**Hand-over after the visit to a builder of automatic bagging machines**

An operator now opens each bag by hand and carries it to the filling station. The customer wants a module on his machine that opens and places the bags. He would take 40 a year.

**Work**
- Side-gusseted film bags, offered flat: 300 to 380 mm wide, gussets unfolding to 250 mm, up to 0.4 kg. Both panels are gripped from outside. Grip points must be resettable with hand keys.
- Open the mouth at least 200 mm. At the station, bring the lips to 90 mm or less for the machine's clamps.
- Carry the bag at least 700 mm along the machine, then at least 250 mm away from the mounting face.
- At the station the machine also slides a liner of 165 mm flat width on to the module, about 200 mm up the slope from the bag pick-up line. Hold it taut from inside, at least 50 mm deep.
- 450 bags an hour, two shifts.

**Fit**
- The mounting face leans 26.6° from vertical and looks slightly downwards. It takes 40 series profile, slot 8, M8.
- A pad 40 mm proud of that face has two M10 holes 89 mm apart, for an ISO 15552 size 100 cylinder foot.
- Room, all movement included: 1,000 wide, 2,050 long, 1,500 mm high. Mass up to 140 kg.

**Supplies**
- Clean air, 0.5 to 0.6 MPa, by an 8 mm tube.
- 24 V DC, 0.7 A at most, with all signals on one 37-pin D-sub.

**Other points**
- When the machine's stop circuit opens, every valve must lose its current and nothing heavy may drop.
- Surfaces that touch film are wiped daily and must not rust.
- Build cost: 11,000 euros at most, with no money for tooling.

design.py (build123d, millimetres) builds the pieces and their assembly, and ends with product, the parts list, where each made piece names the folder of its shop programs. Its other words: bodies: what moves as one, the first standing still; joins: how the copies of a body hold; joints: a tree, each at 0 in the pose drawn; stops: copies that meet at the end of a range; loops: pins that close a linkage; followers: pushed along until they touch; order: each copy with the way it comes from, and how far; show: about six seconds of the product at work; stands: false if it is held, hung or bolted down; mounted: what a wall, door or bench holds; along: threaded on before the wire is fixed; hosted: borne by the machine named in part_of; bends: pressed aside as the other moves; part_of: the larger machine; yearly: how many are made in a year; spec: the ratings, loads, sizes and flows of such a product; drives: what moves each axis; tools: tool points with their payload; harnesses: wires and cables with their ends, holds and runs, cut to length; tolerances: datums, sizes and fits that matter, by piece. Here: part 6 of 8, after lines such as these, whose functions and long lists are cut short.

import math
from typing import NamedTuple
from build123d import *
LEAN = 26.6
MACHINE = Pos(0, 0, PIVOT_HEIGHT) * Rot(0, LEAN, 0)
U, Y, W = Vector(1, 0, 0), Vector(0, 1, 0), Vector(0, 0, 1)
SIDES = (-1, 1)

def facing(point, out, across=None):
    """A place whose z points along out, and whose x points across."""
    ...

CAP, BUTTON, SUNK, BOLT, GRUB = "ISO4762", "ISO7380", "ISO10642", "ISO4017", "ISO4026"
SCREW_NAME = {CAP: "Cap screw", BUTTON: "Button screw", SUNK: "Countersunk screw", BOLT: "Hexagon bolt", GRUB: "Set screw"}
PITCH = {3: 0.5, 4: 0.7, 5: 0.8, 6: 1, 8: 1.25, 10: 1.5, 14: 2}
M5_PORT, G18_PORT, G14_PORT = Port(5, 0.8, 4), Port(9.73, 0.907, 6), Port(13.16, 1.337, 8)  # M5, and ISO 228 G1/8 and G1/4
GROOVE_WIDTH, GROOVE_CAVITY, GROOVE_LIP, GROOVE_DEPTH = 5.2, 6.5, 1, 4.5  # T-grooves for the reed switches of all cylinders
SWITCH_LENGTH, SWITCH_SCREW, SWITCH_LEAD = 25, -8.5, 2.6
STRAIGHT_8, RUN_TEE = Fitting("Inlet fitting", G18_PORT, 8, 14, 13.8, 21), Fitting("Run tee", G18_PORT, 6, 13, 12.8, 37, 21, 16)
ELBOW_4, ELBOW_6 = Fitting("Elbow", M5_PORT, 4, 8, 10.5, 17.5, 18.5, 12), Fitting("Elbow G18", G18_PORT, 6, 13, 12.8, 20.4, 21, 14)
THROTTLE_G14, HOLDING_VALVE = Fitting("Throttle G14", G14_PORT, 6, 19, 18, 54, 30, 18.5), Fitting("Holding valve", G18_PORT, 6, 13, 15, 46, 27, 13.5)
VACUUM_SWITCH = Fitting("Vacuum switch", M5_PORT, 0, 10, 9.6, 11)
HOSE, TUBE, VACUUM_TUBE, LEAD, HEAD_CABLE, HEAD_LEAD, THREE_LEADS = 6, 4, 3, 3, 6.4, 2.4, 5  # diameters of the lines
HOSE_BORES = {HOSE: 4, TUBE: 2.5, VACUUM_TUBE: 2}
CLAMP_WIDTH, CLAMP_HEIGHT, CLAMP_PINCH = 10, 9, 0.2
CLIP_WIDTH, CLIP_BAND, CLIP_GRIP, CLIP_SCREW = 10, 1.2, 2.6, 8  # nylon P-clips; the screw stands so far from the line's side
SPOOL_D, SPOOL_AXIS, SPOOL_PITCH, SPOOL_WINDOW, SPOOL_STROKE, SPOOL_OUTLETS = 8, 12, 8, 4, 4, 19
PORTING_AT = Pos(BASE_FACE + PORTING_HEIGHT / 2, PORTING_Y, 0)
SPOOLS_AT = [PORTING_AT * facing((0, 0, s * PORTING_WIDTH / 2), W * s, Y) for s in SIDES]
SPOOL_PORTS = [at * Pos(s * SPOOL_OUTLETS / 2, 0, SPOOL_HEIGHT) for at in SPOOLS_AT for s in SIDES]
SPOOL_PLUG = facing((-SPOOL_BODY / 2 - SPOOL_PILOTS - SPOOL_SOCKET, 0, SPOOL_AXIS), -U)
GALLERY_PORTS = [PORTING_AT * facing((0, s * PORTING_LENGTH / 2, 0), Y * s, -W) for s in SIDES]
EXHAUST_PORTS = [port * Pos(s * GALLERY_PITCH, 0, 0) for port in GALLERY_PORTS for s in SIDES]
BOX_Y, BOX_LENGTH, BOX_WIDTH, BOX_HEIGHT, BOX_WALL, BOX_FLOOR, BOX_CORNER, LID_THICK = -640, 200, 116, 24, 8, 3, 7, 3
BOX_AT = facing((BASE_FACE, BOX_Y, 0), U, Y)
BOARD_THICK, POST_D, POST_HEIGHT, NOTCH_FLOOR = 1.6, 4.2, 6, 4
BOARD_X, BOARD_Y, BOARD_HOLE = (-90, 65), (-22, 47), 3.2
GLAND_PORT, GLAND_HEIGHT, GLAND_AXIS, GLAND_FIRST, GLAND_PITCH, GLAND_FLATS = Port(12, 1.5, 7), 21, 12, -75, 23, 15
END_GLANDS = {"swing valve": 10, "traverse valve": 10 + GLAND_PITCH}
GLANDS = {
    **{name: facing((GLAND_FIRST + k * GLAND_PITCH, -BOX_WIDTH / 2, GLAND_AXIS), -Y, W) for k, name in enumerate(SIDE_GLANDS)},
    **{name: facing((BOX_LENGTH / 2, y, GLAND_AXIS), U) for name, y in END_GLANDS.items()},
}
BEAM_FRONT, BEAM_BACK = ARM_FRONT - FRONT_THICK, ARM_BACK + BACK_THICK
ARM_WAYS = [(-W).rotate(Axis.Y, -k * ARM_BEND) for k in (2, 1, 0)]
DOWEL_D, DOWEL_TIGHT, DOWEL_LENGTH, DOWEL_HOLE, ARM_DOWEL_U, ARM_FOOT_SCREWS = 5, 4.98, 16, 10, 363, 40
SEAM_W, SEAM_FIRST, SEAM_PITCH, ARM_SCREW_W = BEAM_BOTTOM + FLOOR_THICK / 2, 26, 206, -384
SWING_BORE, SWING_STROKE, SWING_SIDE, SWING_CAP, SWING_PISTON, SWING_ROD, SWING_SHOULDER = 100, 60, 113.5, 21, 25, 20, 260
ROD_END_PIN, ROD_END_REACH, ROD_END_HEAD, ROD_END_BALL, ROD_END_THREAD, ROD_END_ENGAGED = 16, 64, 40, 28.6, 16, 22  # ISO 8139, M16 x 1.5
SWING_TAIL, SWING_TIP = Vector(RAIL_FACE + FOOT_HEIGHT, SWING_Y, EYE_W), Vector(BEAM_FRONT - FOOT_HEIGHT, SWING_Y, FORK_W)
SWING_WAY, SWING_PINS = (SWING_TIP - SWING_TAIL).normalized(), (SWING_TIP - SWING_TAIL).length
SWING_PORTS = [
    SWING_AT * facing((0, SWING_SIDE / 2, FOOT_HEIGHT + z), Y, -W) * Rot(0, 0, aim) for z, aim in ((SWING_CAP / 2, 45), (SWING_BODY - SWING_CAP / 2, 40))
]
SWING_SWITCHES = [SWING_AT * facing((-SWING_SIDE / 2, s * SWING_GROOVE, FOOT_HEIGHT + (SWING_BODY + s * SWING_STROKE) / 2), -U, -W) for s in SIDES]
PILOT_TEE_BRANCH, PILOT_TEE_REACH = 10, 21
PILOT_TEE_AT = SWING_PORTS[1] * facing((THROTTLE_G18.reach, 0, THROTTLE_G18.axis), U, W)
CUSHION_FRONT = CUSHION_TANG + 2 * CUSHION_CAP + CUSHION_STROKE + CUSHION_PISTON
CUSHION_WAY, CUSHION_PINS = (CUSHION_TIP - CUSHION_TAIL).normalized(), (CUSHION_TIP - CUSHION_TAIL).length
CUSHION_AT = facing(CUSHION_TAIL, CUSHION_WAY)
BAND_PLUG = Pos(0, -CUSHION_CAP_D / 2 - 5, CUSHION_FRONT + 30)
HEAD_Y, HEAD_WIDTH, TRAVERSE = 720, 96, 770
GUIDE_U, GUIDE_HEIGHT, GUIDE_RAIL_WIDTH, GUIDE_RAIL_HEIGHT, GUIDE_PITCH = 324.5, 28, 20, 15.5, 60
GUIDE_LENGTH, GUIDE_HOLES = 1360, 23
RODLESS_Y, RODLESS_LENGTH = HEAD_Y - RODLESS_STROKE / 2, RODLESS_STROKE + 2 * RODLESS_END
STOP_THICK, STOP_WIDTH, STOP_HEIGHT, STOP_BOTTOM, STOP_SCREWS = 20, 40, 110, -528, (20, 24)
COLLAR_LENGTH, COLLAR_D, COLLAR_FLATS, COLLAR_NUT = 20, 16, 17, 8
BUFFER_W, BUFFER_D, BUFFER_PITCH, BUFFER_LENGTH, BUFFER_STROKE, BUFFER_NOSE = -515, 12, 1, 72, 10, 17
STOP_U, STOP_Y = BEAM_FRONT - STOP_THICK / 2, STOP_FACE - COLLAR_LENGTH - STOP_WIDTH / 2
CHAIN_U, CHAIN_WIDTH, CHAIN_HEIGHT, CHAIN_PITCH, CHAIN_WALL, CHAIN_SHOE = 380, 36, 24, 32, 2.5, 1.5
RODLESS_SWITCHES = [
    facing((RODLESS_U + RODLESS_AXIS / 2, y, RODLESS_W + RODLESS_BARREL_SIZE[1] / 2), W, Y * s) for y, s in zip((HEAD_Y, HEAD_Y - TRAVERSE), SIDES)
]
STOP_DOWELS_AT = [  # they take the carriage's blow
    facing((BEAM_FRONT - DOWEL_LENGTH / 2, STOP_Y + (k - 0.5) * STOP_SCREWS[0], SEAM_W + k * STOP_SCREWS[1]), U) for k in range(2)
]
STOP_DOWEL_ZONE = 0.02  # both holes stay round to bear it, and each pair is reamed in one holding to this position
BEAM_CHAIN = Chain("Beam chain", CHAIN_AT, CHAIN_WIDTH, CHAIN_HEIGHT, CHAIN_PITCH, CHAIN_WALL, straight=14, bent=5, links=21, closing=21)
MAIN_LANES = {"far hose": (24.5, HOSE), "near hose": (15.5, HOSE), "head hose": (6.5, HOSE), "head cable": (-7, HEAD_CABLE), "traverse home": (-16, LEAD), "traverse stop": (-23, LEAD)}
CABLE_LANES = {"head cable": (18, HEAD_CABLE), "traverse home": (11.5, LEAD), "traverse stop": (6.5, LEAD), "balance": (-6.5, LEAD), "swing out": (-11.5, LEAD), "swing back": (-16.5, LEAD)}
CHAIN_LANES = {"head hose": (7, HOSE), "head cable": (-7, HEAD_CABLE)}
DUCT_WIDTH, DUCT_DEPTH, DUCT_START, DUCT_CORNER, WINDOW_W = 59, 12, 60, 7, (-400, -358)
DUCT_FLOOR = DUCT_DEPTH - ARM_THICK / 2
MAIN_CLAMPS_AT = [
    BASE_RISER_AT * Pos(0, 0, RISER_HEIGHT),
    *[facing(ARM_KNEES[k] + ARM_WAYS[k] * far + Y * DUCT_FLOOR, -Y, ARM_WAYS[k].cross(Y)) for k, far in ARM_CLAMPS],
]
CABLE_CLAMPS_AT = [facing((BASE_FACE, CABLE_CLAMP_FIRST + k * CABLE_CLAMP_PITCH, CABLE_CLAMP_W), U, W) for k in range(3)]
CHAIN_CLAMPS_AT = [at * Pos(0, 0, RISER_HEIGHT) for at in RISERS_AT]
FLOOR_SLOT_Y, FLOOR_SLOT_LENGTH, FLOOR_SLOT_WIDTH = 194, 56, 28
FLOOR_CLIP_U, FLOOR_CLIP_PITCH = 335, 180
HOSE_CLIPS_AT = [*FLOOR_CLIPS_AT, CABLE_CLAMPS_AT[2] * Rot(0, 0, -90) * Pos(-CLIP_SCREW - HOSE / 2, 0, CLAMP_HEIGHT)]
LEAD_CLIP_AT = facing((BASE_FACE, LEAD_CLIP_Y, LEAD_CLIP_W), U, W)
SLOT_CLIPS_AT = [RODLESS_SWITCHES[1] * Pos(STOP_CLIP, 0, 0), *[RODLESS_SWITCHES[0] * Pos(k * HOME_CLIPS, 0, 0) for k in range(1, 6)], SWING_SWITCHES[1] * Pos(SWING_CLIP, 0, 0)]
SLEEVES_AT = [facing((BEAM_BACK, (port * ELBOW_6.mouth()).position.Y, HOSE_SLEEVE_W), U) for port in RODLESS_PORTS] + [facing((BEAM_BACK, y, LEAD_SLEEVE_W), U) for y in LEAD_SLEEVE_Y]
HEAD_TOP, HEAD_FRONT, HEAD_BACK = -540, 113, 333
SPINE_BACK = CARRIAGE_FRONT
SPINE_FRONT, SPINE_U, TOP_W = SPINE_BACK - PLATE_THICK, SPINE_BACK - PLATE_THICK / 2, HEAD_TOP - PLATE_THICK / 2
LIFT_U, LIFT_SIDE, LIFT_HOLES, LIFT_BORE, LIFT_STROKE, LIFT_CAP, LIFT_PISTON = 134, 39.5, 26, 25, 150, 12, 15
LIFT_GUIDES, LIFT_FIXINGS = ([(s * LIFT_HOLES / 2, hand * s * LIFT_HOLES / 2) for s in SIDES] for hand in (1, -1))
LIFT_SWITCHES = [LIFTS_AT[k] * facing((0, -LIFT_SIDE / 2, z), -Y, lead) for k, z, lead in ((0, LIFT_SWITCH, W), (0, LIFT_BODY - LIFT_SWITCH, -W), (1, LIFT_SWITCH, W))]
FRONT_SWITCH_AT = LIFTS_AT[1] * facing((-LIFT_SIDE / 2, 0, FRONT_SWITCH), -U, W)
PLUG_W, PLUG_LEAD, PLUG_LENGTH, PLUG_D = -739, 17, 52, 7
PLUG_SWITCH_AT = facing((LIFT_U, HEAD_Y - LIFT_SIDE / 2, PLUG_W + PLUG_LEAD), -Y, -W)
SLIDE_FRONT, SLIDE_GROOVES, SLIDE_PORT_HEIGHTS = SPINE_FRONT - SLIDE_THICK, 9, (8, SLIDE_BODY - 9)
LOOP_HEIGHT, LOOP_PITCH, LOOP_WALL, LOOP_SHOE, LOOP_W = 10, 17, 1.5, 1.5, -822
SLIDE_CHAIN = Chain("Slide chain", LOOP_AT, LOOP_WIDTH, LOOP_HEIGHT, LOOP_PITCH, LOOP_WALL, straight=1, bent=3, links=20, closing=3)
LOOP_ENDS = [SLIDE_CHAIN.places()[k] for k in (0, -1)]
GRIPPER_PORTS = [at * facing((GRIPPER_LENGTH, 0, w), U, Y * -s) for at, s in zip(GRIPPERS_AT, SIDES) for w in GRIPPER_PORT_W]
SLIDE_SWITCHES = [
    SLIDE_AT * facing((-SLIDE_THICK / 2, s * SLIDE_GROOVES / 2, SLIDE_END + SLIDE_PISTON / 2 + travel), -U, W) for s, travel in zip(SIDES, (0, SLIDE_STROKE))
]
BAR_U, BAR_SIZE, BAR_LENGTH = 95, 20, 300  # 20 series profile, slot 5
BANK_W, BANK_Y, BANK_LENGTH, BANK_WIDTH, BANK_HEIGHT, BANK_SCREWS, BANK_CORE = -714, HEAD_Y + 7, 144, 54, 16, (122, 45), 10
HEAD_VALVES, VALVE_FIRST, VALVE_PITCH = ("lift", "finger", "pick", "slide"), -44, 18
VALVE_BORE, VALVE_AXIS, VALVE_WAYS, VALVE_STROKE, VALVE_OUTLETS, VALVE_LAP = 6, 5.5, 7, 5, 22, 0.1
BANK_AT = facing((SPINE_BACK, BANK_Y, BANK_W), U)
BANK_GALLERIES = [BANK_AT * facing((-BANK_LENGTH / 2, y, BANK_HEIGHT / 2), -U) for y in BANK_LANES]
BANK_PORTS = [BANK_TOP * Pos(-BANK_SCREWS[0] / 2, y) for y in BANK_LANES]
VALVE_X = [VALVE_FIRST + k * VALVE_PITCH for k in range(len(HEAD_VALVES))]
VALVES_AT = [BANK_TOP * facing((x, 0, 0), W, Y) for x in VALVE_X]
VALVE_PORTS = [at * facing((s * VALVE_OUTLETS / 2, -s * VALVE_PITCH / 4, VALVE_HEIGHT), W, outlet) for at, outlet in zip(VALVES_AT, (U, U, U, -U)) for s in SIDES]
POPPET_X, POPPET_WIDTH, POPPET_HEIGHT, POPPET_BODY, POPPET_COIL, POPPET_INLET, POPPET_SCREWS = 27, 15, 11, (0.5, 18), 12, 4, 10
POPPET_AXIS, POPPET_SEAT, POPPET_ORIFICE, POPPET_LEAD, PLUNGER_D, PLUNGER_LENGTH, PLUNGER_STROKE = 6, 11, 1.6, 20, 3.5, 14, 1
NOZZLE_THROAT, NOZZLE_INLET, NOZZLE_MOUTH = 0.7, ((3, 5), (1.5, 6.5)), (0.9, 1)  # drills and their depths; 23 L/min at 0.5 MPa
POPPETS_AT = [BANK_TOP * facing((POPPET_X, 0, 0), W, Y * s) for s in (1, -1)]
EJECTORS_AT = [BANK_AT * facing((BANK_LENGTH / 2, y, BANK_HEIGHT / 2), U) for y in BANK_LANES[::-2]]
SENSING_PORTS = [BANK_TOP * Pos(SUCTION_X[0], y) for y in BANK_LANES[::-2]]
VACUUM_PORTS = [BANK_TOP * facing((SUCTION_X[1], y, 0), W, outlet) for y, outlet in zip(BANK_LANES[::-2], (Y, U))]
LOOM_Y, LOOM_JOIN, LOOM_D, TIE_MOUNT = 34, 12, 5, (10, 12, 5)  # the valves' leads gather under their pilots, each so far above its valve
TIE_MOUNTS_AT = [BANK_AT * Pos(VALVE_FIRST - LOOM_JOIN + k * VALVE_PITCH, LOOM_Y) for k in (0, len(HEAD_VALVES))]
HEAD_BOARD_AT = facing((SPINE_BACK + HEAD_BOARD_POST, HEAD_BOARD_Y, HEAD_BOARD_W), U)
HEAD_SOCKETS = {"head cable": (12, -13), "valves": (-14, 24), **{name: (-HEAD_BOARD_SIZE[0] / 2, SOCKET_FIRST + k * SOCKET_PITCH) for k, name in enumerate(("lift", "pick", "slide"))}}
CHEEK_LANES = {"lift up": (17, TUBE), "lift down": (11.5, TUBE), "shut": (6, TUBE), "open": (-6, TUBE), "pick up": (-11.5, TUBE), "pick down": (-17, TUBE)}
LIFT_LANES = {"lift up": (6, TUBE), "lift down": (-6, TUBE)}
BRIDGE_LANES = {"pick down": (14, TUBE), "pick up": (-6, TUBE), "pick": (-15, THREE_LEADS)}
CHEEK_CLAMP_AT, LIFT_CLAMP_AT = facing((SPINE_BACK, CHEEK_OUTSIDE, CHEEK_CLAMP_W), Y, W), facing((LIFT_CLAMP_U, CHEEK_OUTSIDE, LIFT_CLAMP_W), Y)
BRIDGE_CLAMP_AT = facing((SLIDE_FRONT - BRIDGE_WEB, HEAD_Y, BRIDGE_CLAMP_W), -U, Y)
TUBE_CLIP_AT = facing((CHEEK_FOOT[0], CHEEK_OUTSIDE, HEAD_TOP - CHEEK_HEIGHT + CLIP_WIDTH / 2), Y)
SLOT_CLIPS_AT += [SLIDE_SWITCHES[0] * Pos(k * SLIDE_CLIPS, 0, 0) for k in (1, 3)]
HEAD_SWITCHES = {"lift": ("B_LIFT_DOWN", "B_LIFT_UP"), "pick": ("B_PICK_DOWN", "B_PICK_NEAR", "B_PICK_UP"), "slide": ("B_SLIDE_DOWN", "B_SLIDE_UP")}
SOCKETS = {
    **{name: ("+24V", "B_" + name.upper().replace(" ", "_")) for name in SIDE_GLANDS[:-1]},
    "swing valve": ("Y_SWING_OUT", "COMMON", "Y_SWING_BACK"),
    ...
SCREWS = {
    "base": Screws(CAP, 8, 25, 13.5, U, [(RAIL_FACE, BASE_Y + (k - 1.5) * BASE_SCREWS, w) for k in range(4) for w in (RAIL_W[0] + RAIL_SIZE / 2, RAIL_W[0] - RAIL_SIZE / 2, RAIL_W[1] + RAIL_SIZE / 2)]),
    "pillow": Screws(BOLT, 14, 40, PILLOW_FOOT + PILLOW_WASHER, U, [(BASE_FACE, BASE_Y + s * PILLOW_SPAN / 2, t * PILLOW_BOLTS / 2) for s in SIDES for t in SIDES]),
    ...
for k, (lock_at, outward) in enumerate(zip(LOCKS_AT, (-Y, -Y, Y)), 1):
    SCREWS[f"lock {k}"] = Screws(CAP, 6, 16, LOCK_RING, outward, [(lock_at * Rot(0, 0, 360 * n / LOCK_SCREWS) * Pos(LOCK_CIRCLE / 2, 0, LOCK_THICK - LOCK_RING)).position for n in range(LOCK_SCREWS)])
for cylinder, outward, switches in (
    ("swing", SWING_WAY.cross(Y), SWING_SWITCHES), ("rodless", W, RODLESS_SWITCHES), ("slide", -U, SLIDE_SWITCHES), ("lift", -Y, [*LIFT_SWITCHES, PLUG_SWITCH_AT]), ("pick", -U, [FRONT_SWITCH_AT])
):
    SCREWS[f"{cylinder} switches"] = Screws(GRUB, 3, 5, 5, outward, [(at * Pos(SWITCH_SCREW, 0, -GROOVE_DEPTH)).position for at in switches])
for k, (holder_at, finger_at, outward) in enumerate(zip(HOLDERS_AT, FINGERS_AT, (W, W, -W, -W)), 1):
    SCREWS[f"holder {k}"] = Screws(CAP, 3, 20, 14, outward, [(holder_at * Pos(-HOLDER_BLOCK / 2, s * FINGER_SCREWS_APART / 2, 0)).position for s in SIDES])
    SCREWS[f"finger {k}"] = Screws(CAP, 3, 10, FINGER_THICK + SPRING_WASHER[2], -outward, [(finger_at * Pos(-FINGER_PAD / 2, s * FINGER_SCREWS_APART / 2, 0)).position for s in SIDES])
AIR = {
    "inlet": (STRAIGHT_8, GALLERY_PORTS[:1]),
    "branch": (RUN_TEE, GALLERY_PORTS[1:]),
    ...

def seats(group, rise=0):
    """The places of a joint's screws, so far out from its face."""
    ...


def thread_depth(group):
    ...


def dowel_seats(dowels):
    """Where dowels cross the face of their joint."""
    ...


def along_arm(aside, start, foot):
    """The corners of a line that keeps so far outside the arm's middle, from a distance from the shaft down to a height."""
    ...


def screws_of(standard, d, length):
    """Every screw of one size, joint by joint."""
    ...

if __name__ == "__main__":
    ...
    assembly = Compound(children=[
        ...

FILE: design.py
        *screws_of(CAP, 6, 25),  # Cap screw M6x25
        *screws_of(CAP, 6, 30),  # Cap screw M6x30
        *screws_of(CAP, 6, 40),  # Cap screw M6x40
        *screws_of(CAP, 8, 20),  # Cap screw M8x20
        *screws_of(CAP, 8, 25),  # Cap screw M8x25
        *screws_of(CAP, 8, 30),  # Cap screw M8x30
        *screws_of(CAP, 10, 20),  # Cap screw M10x20
        *screws_of(CAP, 10, 25),  # Cap screw M10x25
        *screws_of(BUTTON, 3, 6),  # Button screw M3x6
        *screws_of(BUTTON, 3, 8),  # Button screw M3x8
        *screws_of(BUTTON, 3, 16),  # Button screw M3x16
        *screws_of(BUTTON, 4, 8),  # Button screw M4x8
        *screws_of(BUTTON, 4, 10),  # Button screw M4x10
        *screws_of(BUTTON, 4, 16),  # Button screw M4x16
        *screws_of(BUTTON, 4, 20),  # Button screw M4x20
        *screws_of(SUNK, 3, 8),  # Countersunk screw M3x8
        *screws_of(SUNK, 3, 10),  # Countersunk screw M3x10
        *screws_of(SUNK, 4, 10),  # Countersunk screw M4x10
        *screws_of(SUNK, 4, 12),  # Countersunk screw M4x12
        *screws_of(SUNK, 4, 16),  # Countersunk screw M4x16
        *screws_of(SUNK, 5, 12),  # Countersunk screw M5x12
        *screws_of(SUNK, 5, 16),  # Countersunk screw M5x16
        *screws_of(SUNK, 5, 20),  # Countersunk screw M5x20
        *screws_of(SUNK, 6, 20),  # Countersunk screw M6x20
        *screws_of(SUNK, 6, 25),  # Countersunk screw M6x25
        *screws_of(BOLT, 14, 40),  # Hexagon bolt M14x40
        *screws_of(GRUB, 3, 5),  # Set screw M3x5
        *screws_of(GRUB, 8, 8),  # Set screw M8x8
    ])


# ======== The product


def spot(point):
    """A point (u, y, w) in the product's frame."""
    return [round(v, 4) for v in (MACHINE * Pos(Vector(point))).position]


def way(direction):
    return [round(v, 7) for v in Vector(direction).normalized().rotate(Axis.Y, LEAN)]


def named(piece, first, last=None):
    return [f"{piece}-{k}" for k in range(first, (last or first) + 1)]


def one(*pieces):
    return [f"{piece}-1" for piece in pieces]


def screw_name(group):
    return f"{SCREW_NAME[group.standard]} M{group.d}x{group.length}"


def screws(*joints):
    """The names of these joints' screws."""
    names, count = [], {}
    for joint, group in SCREWS.items():
        before = count.get(group[:3], 0)
        count[group[:3]] = before + len(group.points)
        if joint in joints:
            names += named(screw_name(group), before + 1, count[group[:3]])
    return names


def fittings(*ports):
    """The names of the fittings in these ports."""
    names, count = [], {}
    for port, (fitting, places) in AIR.items():
        before = count.get(fitting, 0)
        count[fitting] = before + len(places)
        if port in ports:
            names += named(fitting.piece, before + 1, count[fitting])
    return names


def stop_dowel_places(at, side):
    """The close position of the stop's dowel holes in a piece that lies on this side of their joint, from that face and the first hole."""
    holes = [tuple((at.inverse() * seat * Pos(0, 0, side * DOWEL_HOLE / 2)).position) for seat in dowel_seats(STOP_DOWELS_AT)]
    face = tuple((at.inverse() * Pos(BEAM_FRONT, STOP_Y, SEAM_W)).position)
    return {"datums": [face, holes[0]], "features": [{"at": hole, "position": STOP_DOWEL_ZONE} for hole in holes]}


def put(names, side=None, travel=60, **more):
    return {"put": names, **({"from": way(side), "travel": travel} if side else {}), **more}


def fasten(*joints):
    return [put(screws(joint), SCREWS[joint].out, SCREWS[joint].length + 12) for joint in joints]


def screw_in(*ports):
    return [put([name], place.z_axis.direction, 20) for port in ports for name, place in zip(fittings(port), AIR[port][1])]


def between_rods(joint):
    """The lift's screws come in from the sides, between the top plate and the yoke."""
    return [{"put": [name], "path": [[25 * v for v in way(SCREWS[joint].out)], [0, math.copysign(70, y), 0]]} for name, (_, y) in zip(screws(joint), LIFT_FIXINGS)]


def thread(place, d, pitch, depth, male=False):
    return {"male": male, "d": d, "pitch": pitch, "from": list(place.position), "to": list((place * Pos(0, 0, -depth)).position)}


def tapped(at, joint, count=None, depth=None):
    """The threads that a bought unit at this place offers to the first screws of a joint."""
    group = SCREWS[joint]
    return [thread(at.inverse() * seat, group.d, PITCH[group.d], depth or thread_depth(group)) for seat in seats(group)[:count]]


def ported(at, places, port):
    return [thread(at.inverse() * place, port.d, port.pitch, port.depth + 2) for place in places]


def stud(port):
    return [thread(Pos(), *port, male=True)]


def rod_stud(shoulder, pins):
    tip = pins - ROD_END_REACH + ROD_END_ENGAGED
    return [thread(Pos(0, 0, tip), ROD_END_THREAD, 1.5, tip - shoulder, male=True)]


def made(folder, finish, material="aluminium 6061-T6", **more):
    return {"folder": folder, "material": material, "finish": finish, **more}


def bought(name, material, finish, grams, threads=(), **more):
    return {"bought": name, "material": material, "finish": finish, "grams": grams, **({"threads": list(threads)} if threads else {}), **more}


def packing_parts(packing, unit, *grams, **looks):
    """The rings that come in a bought cylinder, with the grams of each."""
    return {f"{packing.name} {part}": bought(unit, *look, mass) for (part, look), mass in zip((PISTON_PARTS | GLAND_PARTS | looks).items(), grams)}


def on_piston(packing, *cylinders):
    return [f"{packing.name} {part}-{k}" for k in cylinders or [1] for part in PISTON_PARTS]


def in_gland(packing, *cylinders):
    return [f"{packing.name} {part}-{k}" for k in cylinders or [1] for part in GLAND_PARTS]


def packed(packing, k=1):
    return on_piston(packing, k) + in_gland(packing, k)


def slide(name, on, moves, at, axis, ends, **more):
    return {"name": name, "type": "slide", "on": on, "moves": moves, "at": spot(at), "axis": way(axis), "range": list(ends), **more}


def hinge(name, on, moves, at, ends, axis=-Y, **more):
    return {"name": name, "type": "hinge", "on": on, "moves": moves, "at": spot(at), "axis": way(axis), "range": list(ends), **more}


def end_stops(joint, ends, rod, barrel):
    return [{"joint": joint, "at": end, "between": [rod, barrel]} for end in ends]


def links_of(chain):
    return named(f"{chain.name} link", 1, chain.links)


def pin_name(chain, k):
    return f"{chain.name.lower()} pin {k + 1}"


def chain_joints(chain, fixed, moving):
    """The hinges that lead from both ends of a chain to its closing pin, and the loop of that pin."""
    bodies, pins, bends = [fixed, *(link.lower() for link in links_of(chain)), moving], chain.places()[1:], chain.bends()
    axis = -chain.start.y_axis.direction
    steps = [(k, k, k + 1) for k in range(chain.closing)] + [(k, k + 1, k) for k in range(chain.links, chain.closing, -1)]
    hinges = [
        hinge(pin_name(chain, k), bodies[on], bodies[moves], pins[k].position, (-bends[k] - 1.5, 180 / chain.bent - bends[k] + 1.5), axis * (moves - on), limp=True)
        for k, on, moves in steps
    ]
    return hinges, {"between": bodies[chain.closing:chain.closing + 2], "at": spot(pins[chain.closing].position), "axis": way(axis)}


def rolling(joint, chain, sense, start, end, seconds):
    marks = [v for v in range(0, max(start, end) - chain.pitch // 2, 2 * chain.pitch) if v > min(start, end)]
    values = [start, *sorted(marks, reverse=end < start), end]
    bent = {value: [now - drawn for now, drawn in zip(chain.bends(sense * value), chain.bends())] for value in values}
    pins = [k for k in range(chain.links) if k != chain.closing and any(bends[k] for bends in bent.values())]
    return [
        {"move": {joint: value, **{pin_name(chain, k): round(bent[value][k], 3) for k in pins}}, "seconds": round(seconds * (value - before) / (end - start), 3), "steady": True}
        for before, value in zip(values, values[1:])
    ]


def vacuum_way(start, end):
    # The 0.4 bar lie under the room's pressure, not over it
    return {"of": "air", "bar": 0.4, "in": spot(start.position), "out": spot(end.position), "bore": 2}


def valve_way(spool, sense, port):
    """From the inlet through the block's gallery, a port ring and the spool to a valve's outlet."""
    start, end = GALLERY_PORTS[0] * Pos(0, 0, 10), SPOOL_PORTS[port] * Pos(0, 0, 5)
    return {"of": "air", "bar": 6, "in": spot(start.position), "out": spot(end.position), "open": {spool: sense * SPOOL_STROKE}, "shut": {spool: 0}, "bore": 2}


def head_way(spool, port):
    """From the head's inlet through the gallery, a valve ring and the spool; a valve's first outlet is open at rest."""
    start, end, switched = BANK_PORTS[1] * Pos(0, 0, 10), VALVE_PORTS[port] * Pos(0, 0, 5), port % 2 * VALVE_STROKE
    return {"of": "air", "bar": 6, "in": spot(start.position), "out": spot(end.position), "open": {spool: switched}, "shut": {spool: VALVE_STROKE - switched}, "bore": 1.5}


def ejector_way(plunger, ejector):
    """From the head's inlet past the plunger, through nozzle and diffuser to the silencer."""
    start = BANK_PORTS[1] * Pos(0, 0, 10)
    return {"of": "air", "bar": 6, "in": spot(start.position), "out": spot(ejector.position), "open": {plunger: PLUNGER_STROKE}, "shut": {plunger: 0}, "bore": NOZZLE_THROAT - 0.1}


def switching(**senses):
    strokes = {"swing spool": SPOOL_STROKE, "traverse spool": SPOOL_STROKE, **dict.fromkeys(HEAD_SPOOLS, VALVE_STROKE), **dict.fromkeys(PLUNGERS, PLUNGER_STROKE)}
    return {"move": {joint: sense * stroke for valve, sense in senses.items() for joint, stroke in strokes.items() if joint.startswith(valve)}, "seconds": 0.04}


def pin_angle(length):
    """The angle at the shaft between the swing cylinder's pins, when they are so far apart."""
    tail, tip = (math.hypot(pin.X, pin.Z) for pin in (SWING_TAIL, SWING_TIP))
    return math.degrees(math.acos((tail**2 + tip**2 - length**2) / (2 * tail * tip)))


def cup_row(row, joint):
    """The steps that fit four cups to a bar."""
    first, last = 4 * row + 1, 4 * row + 4
    out = -W if row else W
    return [
        put(named("Cup bar", row + 1)),
        put(named("Bar nut", 10 * row + 1, 10 * row + 10), Y, BAR_LENGTH + 20),
        put(named("Cup bracket", first, last), -U),
        *fasten(joint),
        put(named("Cup stem", first, last), -out),
        put(named("Stem nut", first, last), out),
        put(fittings(joint), out),
        *[put(named("Cup spigot", k) + named("Suction cup", k), -out) for k in range(first, last + 1)],
    ]


class Mark(NamedTuple):
    """An end or a hold of a line, which passes the point along the heading and is free from so far before and behind it."""

    name: str
    point: Vector
    heading: Vector
    reach: float
    words: dict
    end: bool = False

    def __neg__(self):
        return self._replace(heading=-self.heading)


class Span(NamedTuple):
    """The way from one mark to the next: straight ahead by out, round the corners, and straight in by into."""

    out: float
    corners: tuple
    into: float
    radius: float
    slack: float
    words: dict


def led(*course, radius=40, slack=0, **words):
    return Span(course[0], course[1:-1], course[-1], radius, slack, words) if course else Span(0, (), 0, radius, slack, words)


def laid(start, span, stop):
    """The length of a span from end to end or to a hold's middle, and points on its rounded corners."""
    first, last = start.point + start.heading * start.reach, stop.point - stop.heading * stop.reach
    corners = [first, *[first + start.heading * span.out][:bool(span.out)], *map(Vector, span.corners), *[last - stop.heading * span.into][:bool(span.into)], last]
    legs = [b - a for a, b in zip(corners, corners[1:])]
    turns = [0, *[math.radians(a.get_angle(b)) for a, b in zip(legs, legs[1:])], 0]
    room = [leg.length / (math.tan(a / 2) + math.tan(b / 2) + 1e-9) for leg, a, b in zip(legs, turns, turns[1:])]
    length, points = sum(leg.length for leg in legs) + sum(mark.reach for mark in (start, stop) if not mark.end) + span.slack, []
    for corner, before, after, turn, *fits in zip(corners[1:], legs, legs[1:], turns[1:], room, room[1:]):
        if turn > 0.02:
            radius, before, after = min(span.radius, *fits), before.normalized(), after.normalized()
            inward, cut = (after - before * after.dot(before)).normalized(), radius * math.tan(turn / 2)
            length += radius * turn - 2 * cut
            count = math.ceil(radius * turn / 12)
            for angle in (turn * (k + 0.5) / count for k in range(count)):
                points.append([round(v, 1) for v in spot(corner + before * (radius * math.sin(angle) - cut) + inward * radius * (1 - math.cos(angle)))])
    return [round(length, 1), *points]


def harness(name, cables, *ways, after="Clamp riser-2", **more):
    """Each way is a row of marks with a span between each two; most lines are laid just before their clamps go on."""
    marks = [mark for row in ways for mark in row[::2]]
    return {
        "name": name, "after": after, "cables": cables, **more,
        "ends": {mark.name: mark.words for mark in marks if mark.end}, "holds": {mark.name: mark.words for mark in marks if not mark.end},
        "runs": [{"via": [a.name, *laid(a, span, b), b.name], **span.words} for row in ways for a, span, b in zip(row[::2], row[1::2], row[2::2])],
    }


def outlet(copy, place, by="fitting", reach=0):
    return Mark(copy, place.position, place.z_axis.direction, reach, {"on": copy, "by": by, "at": spot(place.position), "out": way(place.z_axis.direction)}, True)


def mouth(port, k=0):
    fitting, places = AIR[port]
    return outlet(fittings(port)[k], places[k] * fitting.mouth())


def switch_lead(k, at):
    return outlet(f"Reed switch-{k}", at * facing((SWITCH_LENGTH / 2, 0, -SWITCH_LEAD), U), "lead")


def plugged(board, k, place):
    """The plug in a board's socket; the place is where the wires leave it."""
    return Mark(board, place.position, place.z_axis.direction, 0, {"board": f"{board}-1", "ref": f"J{k + 1}", "after": f"{board}-1", "fitted_in_place": True, "keyed": "label sleeve"}, True)


def head_plug(name):
    x, y = HEAD_SOCKETS[name]
    place = facing((x - 2.4, y, BOARD_THICK + 2.5), -U) if name in HEAD_SWITCHES else Pos(x, y, BOARD_THICK + (10 if name == "valves" else 16.5))
    return plugged("Head board", list(HEAD_SOCKETS).index(name), HEAD_BOARD_AT * place)


def held(copy, point, heading, reach=CLAMP_WIDTH / 2, how="by"):
    point, heading = Vector(point), Vector(heading).normalized()
    return Mark(copy, point, heading, reach, {how: copy, "at": spot(point), "along": way(heading)})


def tied(name, copy, point, heading):
    return held(copy, point, heading, 1.25, "tie")._replace(name=name)


def breakout(name, place, heading):
    return Mark(name, place.position, heading, 0, {"at": spot(place.position), "along": way(heading)})


def lane(comb, k, name, heading):
    places, lanes = COMBS[comb]
    x, d = lanes[name]
    return held(f"{comb}-{k}", (places[k - 1] * Pos(x, 0, d / 2 - CLAMP_PINCH / 2)).position, heading)


def clipped(copy, at, d, heading):
    return held(copy, (at * Pos(0, 0, d / 2 + CLIP_BAND)).position, heading)


def in_groove(k, sense=1):
    at = SLOT_CLIPS_AT[k - 1]
    return held(f"Slot clip-{k}", (at * Pos(0, 0, -SWITCH_LEAD)).position, at.x_axis.direction * sense)


def in_turn(*marks):
    """These marks with straight spans between them."""
    return [item for mark in marks for item in (led(), mark)][1:]


def from_box(name):
    """From a socket of the interface board out through its gland."""
    gland, room = BOX_AT * GLANDS[name], BOX_LENGTH / 2 - BOARD_X[1] if name in END_GLANDS else BOX_WIDTH / 2 + BOARD_Y[0]
    copy = "Cable gland-1" if name == "head cable" else f"Lead gland-{[other for other in GLANDS if other != 'head cable'].index(name) + 1}"
    plug = plugged("Interface board", list(GLANDS).index(name), gland * Pos(0, 0, (8 if name == "head cable" else 10) - room))
    return [plug, led(), held(copy, (gland * Pos(0, 0, GLAND_HEIGHT - CLAMP_WIDTH / 2)).position, gland.z_axis.direction)]


def along_base(name, clamps=3):
    lanes = [lane("Cable clamp", k + 1, name, Y) for k in range(clamps)]
    return [*from_box(name), led(-BOX_WIDTH / 2 - GLAND_HEIGHT - lanes[0].point.Z, 20, radius=-BOX_WIDTH / 2 - GLAND_HEIGHT - lanes[0].point.Z), *in_turn(*lanes)]


def down_arm(name):
    """Over the shaft's hinge in a free bow, the slacker the farther from the shaft, and down the duct of the middle arm."""
    base, upper, *lower = (lane("Main clamp", k, name, heading) for k, heading in enumerate((Y, ARM_WAYS[0], ARM_WAYS[1], ARM_WAYS[1]), 1))
    return [base, led(70, 70, radius=200, slack=5.5 - MAIN_LANES[name][0] / 5), upper, led(0, knee(name, 1), 0, radius=80), *in_turn(*lower)]


def knee(name, k, foot=0):
    """A corner of a line's lane in the duct."""
    aside, d = MAIN_LANES[name]
    return along_arm(aside, 0, foot)[k] + Y * (DUCT_FLOOR - d / 2)


def along_floor(clips, heading):
    return in_turn(*[clipped(f"Hose clip-{k}", HOSE_CLIPS_AT[k - 1], HOSE, heading) for k in clips])


def to_rodless(k):
    sleeve = SLEEVES_AT[k].position
    return [led(0, (FLOOR_CLIP_U, sleeve.Y, sleeve.Z), 19), -mouth("rodless", k)]


def to_groove(name, k, w, clip):
    """From the window through a sleeve of the beam's back, and down into the rodless cylinder's groove."""
    sleeve, turn = SLEEVES_AT[k].position, knee(name, 3, w)
    return [led(0, knee(name, 2), turn, (turn.X, sleeve.Y, w), sleeve - U * 35, (clip.point.X, sleeve.Y, sleeve.Z), 17, radius=20), clip]


def in_chain(chain, aside=0):
    return led(0, *[(link * Pos(0, aside, 0)).position for link, bend in zip(chain.places()[1:], chain.bends()) if bend], 0, radius=100, chain=True)


def to_head(name):
    """From the window through the floor's slot, and along the beam's chain."""
    fixed, moving, turn = lane("Chain clamp", 1, name, Y), lane("Chain clamp", 2, name, -Y), knee(name, 3, WINDOW_W[0] + 18)
    return [led(0, knee(name, 2), turn, turn + Y * 50, (fixed.point.X, FLOOR_SLOT_Y - 62, turn.Z), 116), fixed, in_chain(BEAM_CHAIN, CHAIN_LANES[name][0]), moving]


def head(u, v, w):
    """A point of the head, so far from its middle."""
    return Vector(u, HEAD_Y + v, w)


def to_cheek(name):
    """From a valve of the head out through the far cheek's notch."""
    start, clamp = mouth("head valves", list(CHEEK_LANES).index(name)), lane("Cheek clamp", 1, name, -U)
    return [start, led(clamp.point.Y - start.point.Y, 8, radius=18), clamp]


def hose(name, d, *course, **when):
    return harness(name, [{"kind": f"PU hose {d}x{HOSE_BORES[d]}", "d": d, "from": course[0].name, "to": course[-1].name}], course, **when)


def cable(kind, d, start, stop, nets, pins, other_pins, colours):
    amps = {"+24V": 0.1, "GND": 0.1, "COMMON": 0.3}
    cores = [[net, str(a), str(b), colour, amps.get(net, 0.05)] for net, a, b, colour in zip(nets, pins, other_pins, colours)]
    return {"kind": f"{len(cores)}x{kind}", "d": d, "from": start.name, "to": stop.name, "cores": cores}


def base_lead(name, pins, *course):
    """A switch's or a valve's own cable to the interface board; M8 pins and colours are those of IEC 60947-5-2."""
    lead = cable("0.14 flex PUR sensor cable", LEAD, course[0], course[-1], SOCKETS[name], (1, 2, 3), pins, ("brown", "blue", "black"))
    return harness(f"{name.capitalize()} lead", [lead], course)


def multicore(title, name, kind, d, *course):
    pins = range(1, len(SOCKETS[name]) + 1)
    return harness(title, [cable(kind, d, course[0], course[-1], SOCKETS[name], pins, pins, CORE_COLOURS)], course)


def head_leads(name, *ways, **when):
    """The leads of one cylinder's switches, which share a plug; the first ways begin at the switches."""
    leads = [
        cable("0.14 flex robot cable", HEAD_LEAD, row[0], ways[-1][-1], ("+24V", signal), (1, 2), (2 * k + 1, 2 * k + 2), ("brown", "blue"))
        for k, (row, signal) in enumerate(zip(ways, HEAD_SWITCHES[name]))
    ]
    return harness(f"{name.capitalize()} switches", leads, *ways, **when)


def valve_loom():
    """The leads of the head's six coils and two vacuum switches, gathered under the pilots and sleeved up to their plug."""
    axis = TIE_MOUNT[2] + LOOM_D / 2
    top, bottom = (tied(f"tie {k}", f"Tie mount-{k}", (at * Pos(0, 0, axis)).position, W) for k, at in enumerate(TIE_MOUNTS_AT, 1))
    trunk = [top, *[breakout(f"{name} branch", BANK_AT * Pos(x - LOOM_JOIN, LOOM_Y, axis), W) for name, x in zip(HEAD_VALVES[1:], VALVE_X[1:])], bottom]
    pilots = [outlet(f"Head valve-{k}", at * facing((LOOM_Y, 0, 1), -W), "lead") for k, at in enumerate(VALVES_AT, 1)]
    coils = [outlet(f"Ejector valve-{k}", at * Pos(POPPET_LEAD, 0, POPPET_HEIGHT + 1), "lead") for k, at in enumerate(POPPETS_AT, 1)]
    switches = [outlet(name, at * VACUUM_SWITCH.mouth(), "lead") for name, at in zip(fittings("vacuum switches"), SENSING_PORTS)]
    plug, rise, drop = head_plug("valves"), 5, BANK_HEIGHT + 1 - axis
    ways = [[*in_turn(*reversed(trunk)), led(12, head(SPINE_BACK + 42, 33, -634), 22, radius=14, cover="sleeve"), -plug]]
    ways += [[pilot, led(drop, 0, radius=6), join] for pilot, join in zip(pilots, trunk)]
    for name, pair in (("coil pair", coils), ("switch pair", switches)):
        meet = breakout(name, Pos(pair[0].point + U * rise + Y * (rise + 2)), Y)
        ways += [[end, led(rise, 0), meet] for end in pair]
        ways.append([meet, led(bottom.point.Y - meet.point.Y, bottom.point.Z - meet.point.Z - bottom.reach, radius=7), bottom])
    leads = [(f"{end.name}.{pin}", colour) for end in pilots + coils for pin, colour in enumerate(("red", "black"), 1)]
    leads += [(f"{end.name}.{pin}", colour) for end in switches for pin, colour in enumerate(("brown", "blue", "black"), 1)]
    wires = [[net, lead, f"{plug.name}.{pin}", f"AWG26 {colour}", 0.05] for pin, (net, (lead, colour)) in enumerate(zip(SOCKETS["valves"], leads), 1)]
    return harness("Valve loom", [], *ways, after="Head board-1", wires=wires)


def over_slide(name, *course):
    """Over the top of the slide cylinder, and down through the back plate's notch to the head board."""
    plug = head_plug(name)
    v = plug.point.Y - HEAD_Y
    return [led(*course, head(SPINE_U - 22, v, HEAD_TOP + 12), head(SPINE_U, v, HEAD_TOP + 12), head(SPINE_U, v, HEAD_TOP - 21), 7, radius=14), -plug]


SWING = math.floor(10 * (pin_angle(SWING_PINS + SWING_STROKE) - pin_angle(SWING_PINS))) / 10
BEAM_CHAIN_HINGES, BEAM_CHAIN_LOOP = chain_joints(BEAM_CHAIN, "beam", "head")
SLIDE_CHAIN_HINGES, SLIDE_CHAIN_LOOP = chain_joints(SLIDE_CHAIN, "head", "lower row")
COMBS = {
    "Main clamp": (MAIN_CLAMPS_AT, MAIN_LANES), "Cable clamp": (CABLE_CLAMPS_AT, CABLE_LANES), "Chain clamp": (CHAIN_CLAMPS_AT, CHAIN_LANES),
    "Cheek clamp": ([CHEEK_CLAMP_AT], CHEEK_LANES), "Lift clamp": ([LIFT_CLAMP_AT], LIFT_LANES), "Bridge clamp": ([BRIDGE_CLAMP_AT], BRIDGE_LANES),
}
CORE_COLOURS = "white brown green yellow grey pink blue red black violet grey-pink red-blue white-green brown-green white-yellow yellow-brown white-grey grey-brown".split()  # DIN 47100
JAWS = ("near upper finger", "far upper finger", "near lower finger", "far lower finger")
GRIPS = ("near grip", "far grip")
HEAD_SPOOLS, PLUNGERS = [f"{name} spool" for name in HEAD_VALVES], ("upper plunger", "lower plunger")
UNDER_BLOCK = screws("guide")[GUIDE_HOLES // 2 + round((HEAD_Y - RODLESS_Y) / GUIDE_PITCH)]
SWITCH_THREAD = [thread(Pos(SWITCH_SCREW, 0, 1.5), 3, PITCH[3], GROOVE_DEPTH + 1.2)]
CREAM, LIME, GREEN, MINT, AQUA, SKY, LILAC, PINK, PEACH, PALE = (
    f"{colour} anodised" for colour in ("#f5f1b8", "#dcefae", "#b4e4b0", "#cdf0dc", "#c8f5f5", "#b9dcf7", "#bcc4f0", "#efcde2", "#f7dfba", "#f0f0f0")
)
PILLOW_BLOCK = "pillow block unit 208 in a ribbed housing, shaft 40, 49.2 high, bolts 137 apart"
LOCK = "keyless locking clamp bush 40 x 53, flange 75, eight M6, 390 N m"
SPOOL_VALVES = dict.fromkeys(("Swing", "Traverse"), "pneumatic solenoid valve 5/3 for a manifold, closed middle, G1/8, 450 L/min, two coils 24 V 1 W, M8 plug")
SWING_CYLINDER = "compact air cylinder 100 x 60, self-adjusting air cushions at both ends, rod extended by 80, outside thread M16 x 1.5"
CUSHION_CYLINDER = "round air cylinder 50 x 75, magnetic piston, rod extended by 55, outside thread M16 x 1.5"
ROD_END = "female rod end M16 x 1.5 ISO 8139, bore 16, 28.5 kN"
GUIDE = "profile rail and carriage 20, low flanged, 1360 long, 10.3 kN"
RODLESS = "rodless air cylinder 25 x 1200, cushioned, 295 N at 6 bar"
BUFFER = "industrial shock absorber M12 x 1, long body, stroke 10, 9 N m"
GUIDED = "guided compact air cylinder 25 x 150 with yoke plate"
SLIDE = "guided air cylinder 25 x 250 with two 16 mm guide rods"
GRIPPER = "pneumatic parallel gripper actuator, bore 16, 7 mm a jaw, 45 N at 6 bar"
HEAD_VALVE = "pneumatic solenoid valve 5/2 for a manifold, air spring, M5, 200 L/min, coil 24 V 1 W with leads"
EJECTOR_VALVE = "miniature solenoid valve 2/2 for a manifold, normally closed, orifice 1.6, coil 24 V 1 W with leads"
PISTON_PARTS = {"piston seal": ("rubber NBR", "black rubber"), "magnet": ("ferrite magnet", "dark grey plastic"), "wear ring": ("acetal (POM)", "white plastic")}
RARE_EARTH = ("magnet NdFeB", "nickel")  # where the switches lie behind a thick wall
GLAND_PARTS = {"rod seal": ("rubber NBR", "black rubber"), "rod bush": ("sintered bronze", "bronze")}
RODLESS_RINGS, RODLESS_BANDS = named("Rodless piston seal", 1, 2) + named("Rodless wear ring", 1, 2), one("Sealing band", "Cover band")
CUP = "bellows suction cup 20 mm, 1.5 folds, silicone, M5 male, 11 N"

LIFT_TIE = tied("lift tie", "Guided cylinder-1", head(LIFT_U + 14, -22, -505), -W)
RISING_TIE = tied("rising tie", "Guided cylinder-2", head(LIFT_U - 9, -22.2, -790), W)
PICK_TIE = tied("pick tie", "Guided cylinder-2", head(LIFT_U + 16, -22.3, -800), -W)

PIGTAIL_TIE = tied("pigtail tie", "Band switch-1", (CUSHION_AT * BAND_PLUG * Pos(-3.2, 0, -100)).position, CUSHION_WAY)

# Air: 0.5 MPa from the host's filter, regulator and dump valve, by an 8 mm tube to the inlet fitting of the valve block.
#   Swing valve - holding valve and front throttle of the swing cylinder; traverse valve, throttled at its exhausts - both ends of the rodless cylinder.
#   Run tee - rear of the cushion cylinder, and through the beam's chain the head manifold, whose check valve holds the head's air if the supply fails, until an ejector or a valve uses it.
#   Head manifold - four 5/2 valves - lift, both grippers, pick, lower slide; two 2/2 valves - ejectors, which draw on each row's manifold and its four cups.
# Current: 24 V DC, 0.6 A at most, from the host's controller by the D-sub of the interface board; the switches' share is fused at 0.5 A.
#   Host outputs (PNP) - coils of the swing and traverse valves (M8 leads), and by head cable, head board and valve loom the head's six.
#   Host inputs - two switches each on swing, traverse, lift and lower slide, three on pick, one on the cushion, two for vacuum.
#   The host's stop button and fence drop the board's relay, which opens the return of all ten coils:
#   swing and traverse stand on their trapped air, the cups let go, and the head's valves return it to the pose as drawn, but with the lift up.
HARNESSES = [
    hose("Swing out hose", HOSE, mouth("swing valve"), led(45, 45, radius=200, slack=2), -mouth("swing rear")),
    hose("Swing back hose", HOSE, mouth("swing valve", 1), led(60, 60, radius=200), -outlet("Pilot tee-1", PILOT_TEE_AT * Pos(0, 0, PILOT_TEE_BRANCH + PILOT_TEE_REACH))),
    hose("Pilot tube", TUBE, outlet("Pilot tee-1", PILOT_TEE_AT * facing((PILOT_TEE_REACH, 0, PILOT_TEE_BRANCH), U)),
         led(48, 36), -outlet("Holding valve-1", SWING_PORTS[0] * Pos(0, 0, HOLDING_VALVE.height))),
    hose("Balance hose", HOSE, mouth("branch"), led(30, 30), clipped("Hose clip-8", HOSE_CLIPS_AT[7], HOSE, -W), led(45, 60, radius=60), -mouth("balance")),
    hose("Traverse far hose", HOSE, mouth("valve to stop"), led(112, 29, radius=34), *down_arm("far hose"),
         led(0, knee("far hose", 2), knee("far hose", 3, WINDOW_W[0] + 7), knee("far hose", 3, WINDOW_W[0] + 7) + Y * 50, 50), *along_floor((4, 5, 6, 7), Y), *to_rodless(1)),
    hose("Traverse near hose", HOSE, mouth("valve to home"), led(90, 35, radius=35), *down_arm("near hose"),
         led(0, knee("near hose", 2), knee("near hose", 3, WINDOW_W[0] + 22), 70), *along_floor((3, 2, 1), -Y), *to_rodless(0)),
    hose("Head hose", HOSE, outlet("Run tee-1", GALLERY_PORTS[1] * Pos(0, 0, RUN_TEE.height)), led(14, 40), *down_arm("head hose"), *to_head("head hose"),
         led(30, head(CHAIN_U + 7, -69, -640), head(CHAIN_U + 7, 7, -644), 18), -mouth("head inlet")),
    hose("Lift down tube", TUBE, *to_cheek("lift down"), led(30, head(242, 58, -634), 42, radius=26), lane("Lift clamp", 1, "lift down", W), led(35, 30),
         tied("tube tie", "Guided cylinder-1", head(LIFT_U + 8, 21.8, -430), W), led(15, head(LIFT_U + 30, 48, -385), 26, radius=20), -mouth("lift", 1)),
    hose("Lift up tube", TUBE, *to_cheek("lift up"), led(22, head(250, 58, -630), 35, radius=22), lane("Lift clamp", 1, "lift up", W), led(30, 14, radius=14), -mouth("lift")),  # it passes behind the other
    *[hose(f"Fingers {name} tube", TUBE, *to_cheek(name), led(8, head(238, 58, port.position.Z), 77.5, radius=15), -mouth("near gripper", k), after="Far cheek-1")
      for k, (name, port) in enumerate(zip(("shut", "open"), GRIPPER_PORTS))],
    *[hose(f"Fingers {name} link", TUBE, outlet(f"Twin elbow-{k + 1}", GRIPPER_PORTS[k] * ELBOW_4.mouth()), led(), -mouth("far gripper", k), after="@far gripper")
      for k, name in enumerate(("shut", "open"))],
    hose("Pick up tube", TUBE, *to_cheek("pick up"), led(10, head(238, 58, -676), head(209, 58, -676), 35, radius=16), lane("Bridge clamp", 1, "pick up", -W),
         led(222, 37), -mouth("pick"), after="@lift"),
    hose("Pick down tube", TUBE, *to_cheek("pick down"), led(12, head(236, 58, -683), head(209, 58, -683), 28, radius=16), lane("Bridge clamp", 1, "pick down", -W),
         led(140, head(164, 16, -861), 40), -mouth("pick", 1), after="@lift"),
    hose("Slide up tube", TUBE, mouth("head valves", 7), led(61.5, head(270, -62, -745), 40, radius=20), -mouth("slide")),
    hose("Slide down tube", TUBE, mouth("head valves", 6), led(39.5, head(270, -62, -700), 70, radius=20), -mouth("slide", 1)),
    hose("Upper vacuum tube", VACUUM_TUBE, mouth("vacuum"), led(20.7, 20, radius=16), clipped("Tube clip-1", TUBE_CLIP_AT, VACUUM_TUBE, -W), led(153, 40), -mouth("splitter inlet")),
    hose("Upper cup tube 1", TUBE, mouth("splitter"), led(18, head(100, -60, -900), 25, radius=20), -mouth("upper cups")),
    hose("Upper cup tube 2", TUBE, mouth("splitter", 1), led(20, 20, slack=3), -mouth("upper cups", 1)),
    hose("Upper cup tube 3", TUBE, mouth("splitter", 2), led(8, 8, slack=0.8), -mouth("upper cups", 2)),
    hose("Upper cup tube 4", TUBE, mouth("splitter", 3), led(26, 26), -mouth("upper cups", 3)),
    hose("Lower vacuum tube", VACUUM_TUBE, mouth("vacuum", 1), led(71, 23), tied("anchor tie", "Slide chain anchor-1", (LOOP_ENDS[0] * Pos(5, 0, 0)).position, W), in_chain(SLIDE_CHAIN),
         tied("end tie", "Slide chain end-1", (LOOP_ENDS[1] * Pos(LOOP_PITCH - 5, 0, 0)).position, -W), led(42, head(280, -38, -1148), head(245, -74, -1143), 23, radius=22), -mouth("manifold inlet")),
    *[hose(f"Lower cup tube {k + 1}", TUBE, mouth("manifold", k), led(20, 25), -mouth("lower cups", k)) for k in (0, 3)],
    *[hose(f"Lower cup tube {k + 1}", TUBE, mouth("manifold", k), led(20, head(142, s * 66, -1143), head(114, s * 66, -1124), 12, radius=20), -mouth("lower cups", k)) for k, s in enumerate(SIDES, 1)],
    *[base_lead(name, (1, 3, 4), *from_box(name), led(20, 20), -outlet(f"{name.capitalize()}-1", at * SPOOL_PLUG, "M8 3", 30)) for name, at in zip(END_GLANDS, SPOOLS_AT)],
    base_lead("swing back", (1, 2), *along_base("swing back", 1), led(70, (10, -450, -150), 12), -switch_lead(1, SWING_SWITCHES[0])),
    base_lead("swing out", (1, 2), *along_base("swing out", 1), led(95, (10, -405, -148), 12), in_groove(7, -1), led(), -switch_lead(2, SWING_SWITCHES[1])),
    base_lead("balance", (1, 4), *along_base("balance"), led(), clipped("Lead clip-1", LEAD_CLIP_AT, LEAD, Y), led(40, (35, -85, -110), 22), PIGTAIL_TIE,
              led(20, *[(CUSHION_AT * Pos(-32, -34, z)).position for z in (CUSHION_FRONT - 30, CUSHION_FRONT + 82)], 22, radius=20), -outlet("Band switch-1", CUSHION_AT * BAND_PLUG, "M8 3", 30)),
    base_lead("traverse stop", (1, 2), *along_base("traverse stop"), led(28, 22), *down_arm("traverse stop"), *to_groove("traverse stop", 2, WINDOW_W[1] - 14, in_groove(1, -1)),
              led(), -switch_lead(4, RODLESS_SWITCHES[1])),
    base_lead("traverse home", (1, 2), *along_base("traverse home"), led(26, 24), *down_arm("traverse home"), *to_groove("traverse home", 3, WINDOW_W[1] - 19, in_groove(6, -1)),
              led(), *in_turn(*[in_groove(k, -1) for k in (5, 4, 3, 2)], -switch_lead(3, RODLESS_SWITCHES[0]))),
    multicore("Head cable", "head cable", "0.14 chain cable", HEAD_CABLE, *along_base("head cable"), led(23, 27), *down_arm("head cable"), *to_head("head cable"),
              led(26, head(CHAIN_U - 7, -65, -628), 72, radius=26), -head_plug("head cable")),
    valve_loom(),
    head_leads("lift", [switch_lead(7, LIFT_SWITCHES[0]), led(14, head(LIFT_U, -28, -478), head(LIFT_U + 2, -38, -456), 44, radius=10), LIFT_TIE],
               [switch_lead(8, LIFT_SWITCHES[1]), led(26, head(LIFT_U, -22, -430), 45), LIFT_TIE], [LIFT_TIE, *over_slide("lift", 24)], after="@lift"),
    head_leads("slide", [*in_turn(switch_lead(5, SLIDE_SWITCHES[0]), in_groove(8), in_groove(9)), *over_slide("slide", 24)],
               [switch_lead(6, SLIDE_SWITCHES[1]), *over_slide("slide", 36.5)], after="Slot clip-9"),
    head_leads("pick", [switch_lead(9, LIFT_SWITCHES[2]), led(16, head(LIFT_U, -22, -826), 14), RISING_TIE],
               [switch_lead(10, FRONT_SWITCH_AT), led(4, head(LIFT_U - 22, 0, -818), head(LIFT_U - 22, -22, -805), 9), RISING_TIE],
               [outlet("Plug switch-1", PLUG_SWITCH_AT * facing((PLUG_LEAD + PLUG_D / 2 - 0.3, PLUG_LENGTH - 8, PLUG_D / 2 + 0.1), U), "lead"), led(18, 18), PICK_TIE],
               [RISING_TIE, led(15, 25), PICK_TIE],
               [PICK_TIE, led(42, 122), lane("Bridge clamp", 1, "pick", W), *over_slide("pick", 100, head(SLIDE_FRONT - 3.5, -10, -580), head(SLIDE_FRONT - 3.5, -10, HEAD_TOP + 12))], after="@lift"),
]

product = {
    "name": "Swing-arm bag opener and placer",
    "yearly": 40,
    "part_of": "automatic bagging machine",
    "stands": False,
    "mounted": [*named("Frame rail", 1, 2), *named("Host screw", 1, 2)],
    "pieces": {
        "Frame rail": made("frame_rail", "#a9a9a6 anodised", "aluminium 6063-T6"),
        "Base plate": made("base_plate", LIME),
        "Valve block": made("valve_block", PALE, threads=ported(PORTING_AT, GALLERY_PORTS + EXHAUST_PORTS, G18_PORT)),
        "Junction box": made("junction_box", PALE, threads=[thread(at, GLAND_PORT.d, GLAND_PORT.pitch, BOX_WALL) for at in GLANDS.values()]),
        "Box lid": made("box_lid", "clear", "acrylic"),
        "Interface board": made("interface_board", "green", "FR4"),
        "Head board": made("head_board", "green", "FR4"),
        "Head manifold": made("head_manifold", PALE, threads=[
            *ported(BANK_AT, BANK_GALLERIES + BANK_PORTS[1:2] + EJECTORS_AT, G18_PORT), *ported(BANK_AT, BANK_PORTS[::2] + SENSING_PORTS + VACUUM_PORTS, M5_PORT),
        ]),
        "Ejector nozzle": made("ejector_nozzle", "brass", "brass C360"),
        "Ejector diffuser": made("ejector_diffuser", "brass", "brass C360"),
        **{name: made(name.lower().replace(" ", "_"), "black plastic", "acetal (POM)") for name in (*COMBS, "Clamp riser", "Base riser", "Wall sleeve")},
        "Shaft": made("shaft", "chrome", "steel C45"),
        "Near arm": made("arm", CREAM),
        "Middle arm": made("middle_arm", MINT),
        "Far arm": made("arm", LILAC),
        "Beam front": made("beam_front", GREEN),
        "Beam floor": made("beam_floor", PALE),
        "Beam back": made("beam_back", PINK),
        "Eye foot": made("eye_foot", PALE),
        "Swivel flange": made("swivel_flange", PALE),
        "Fork foot": made("fork_foot", LILAC),
        "Base clevis": made("clevis_foot", PINK),
        "Beam clevis": made("clevis_foot", CREAM),
        "Eye pin": made("eye_pin", "stainless steel", "stainless steel 303"),
        "Fork pin": made("fork_pin", "stainless steel", "stainless steel 303"),
        "Clevis pin": made("clevis_pin", "stainless steel", "stainless steel 303"),
        "Cylinder mount": made("cylinder_mount", PALE),
        "Stop block": made("stop_block", PALE, threads=[thread(facing((0, STOP_WIDTH / 2, BUFFER_W - STOP_BOTTOM), Y), BUFFER_D, BUFFER_PITCH, STOP_WIDTH)]),
        "Stop collar": made("stop_collar", "stainless steel", "stainless steel 303", threads=[thread(Pos(0, 0, COLLAR_LENGTH), BUFFER_D, BUFFER_PITCH, COLLAR_LENGTH)]),
        "Carriage": made("carriage", AQUA),
        "Drive plate": made("drive_plate", SKY),
        "Hanger": made("hanger", PINK),
        "Back plate": made("back_plate", PEACH),
        "Top plate": made("top_plate", PALE),
        "Near cheek": made("near_cheek", AQUA),
        "Far cheek": made("far_cheek", CREAM),
        "Chain bracket": made("chain_bracket", AQUA, "aluminium 5052-H32"),
        "Gripper bridge": made("gripper_bridge", PALE),
        "Finger holder": made("finger_holder", CREAM, "aluminium 7075-T6"),
        "Finger": made("finger", "stainless steel", "stainless steel 17-4PH"),
        "Upper angle": made("upper_angle", AQUA),
        "Lower plate": made("lower_plate", PALE, "aluminium 5052-H32"),
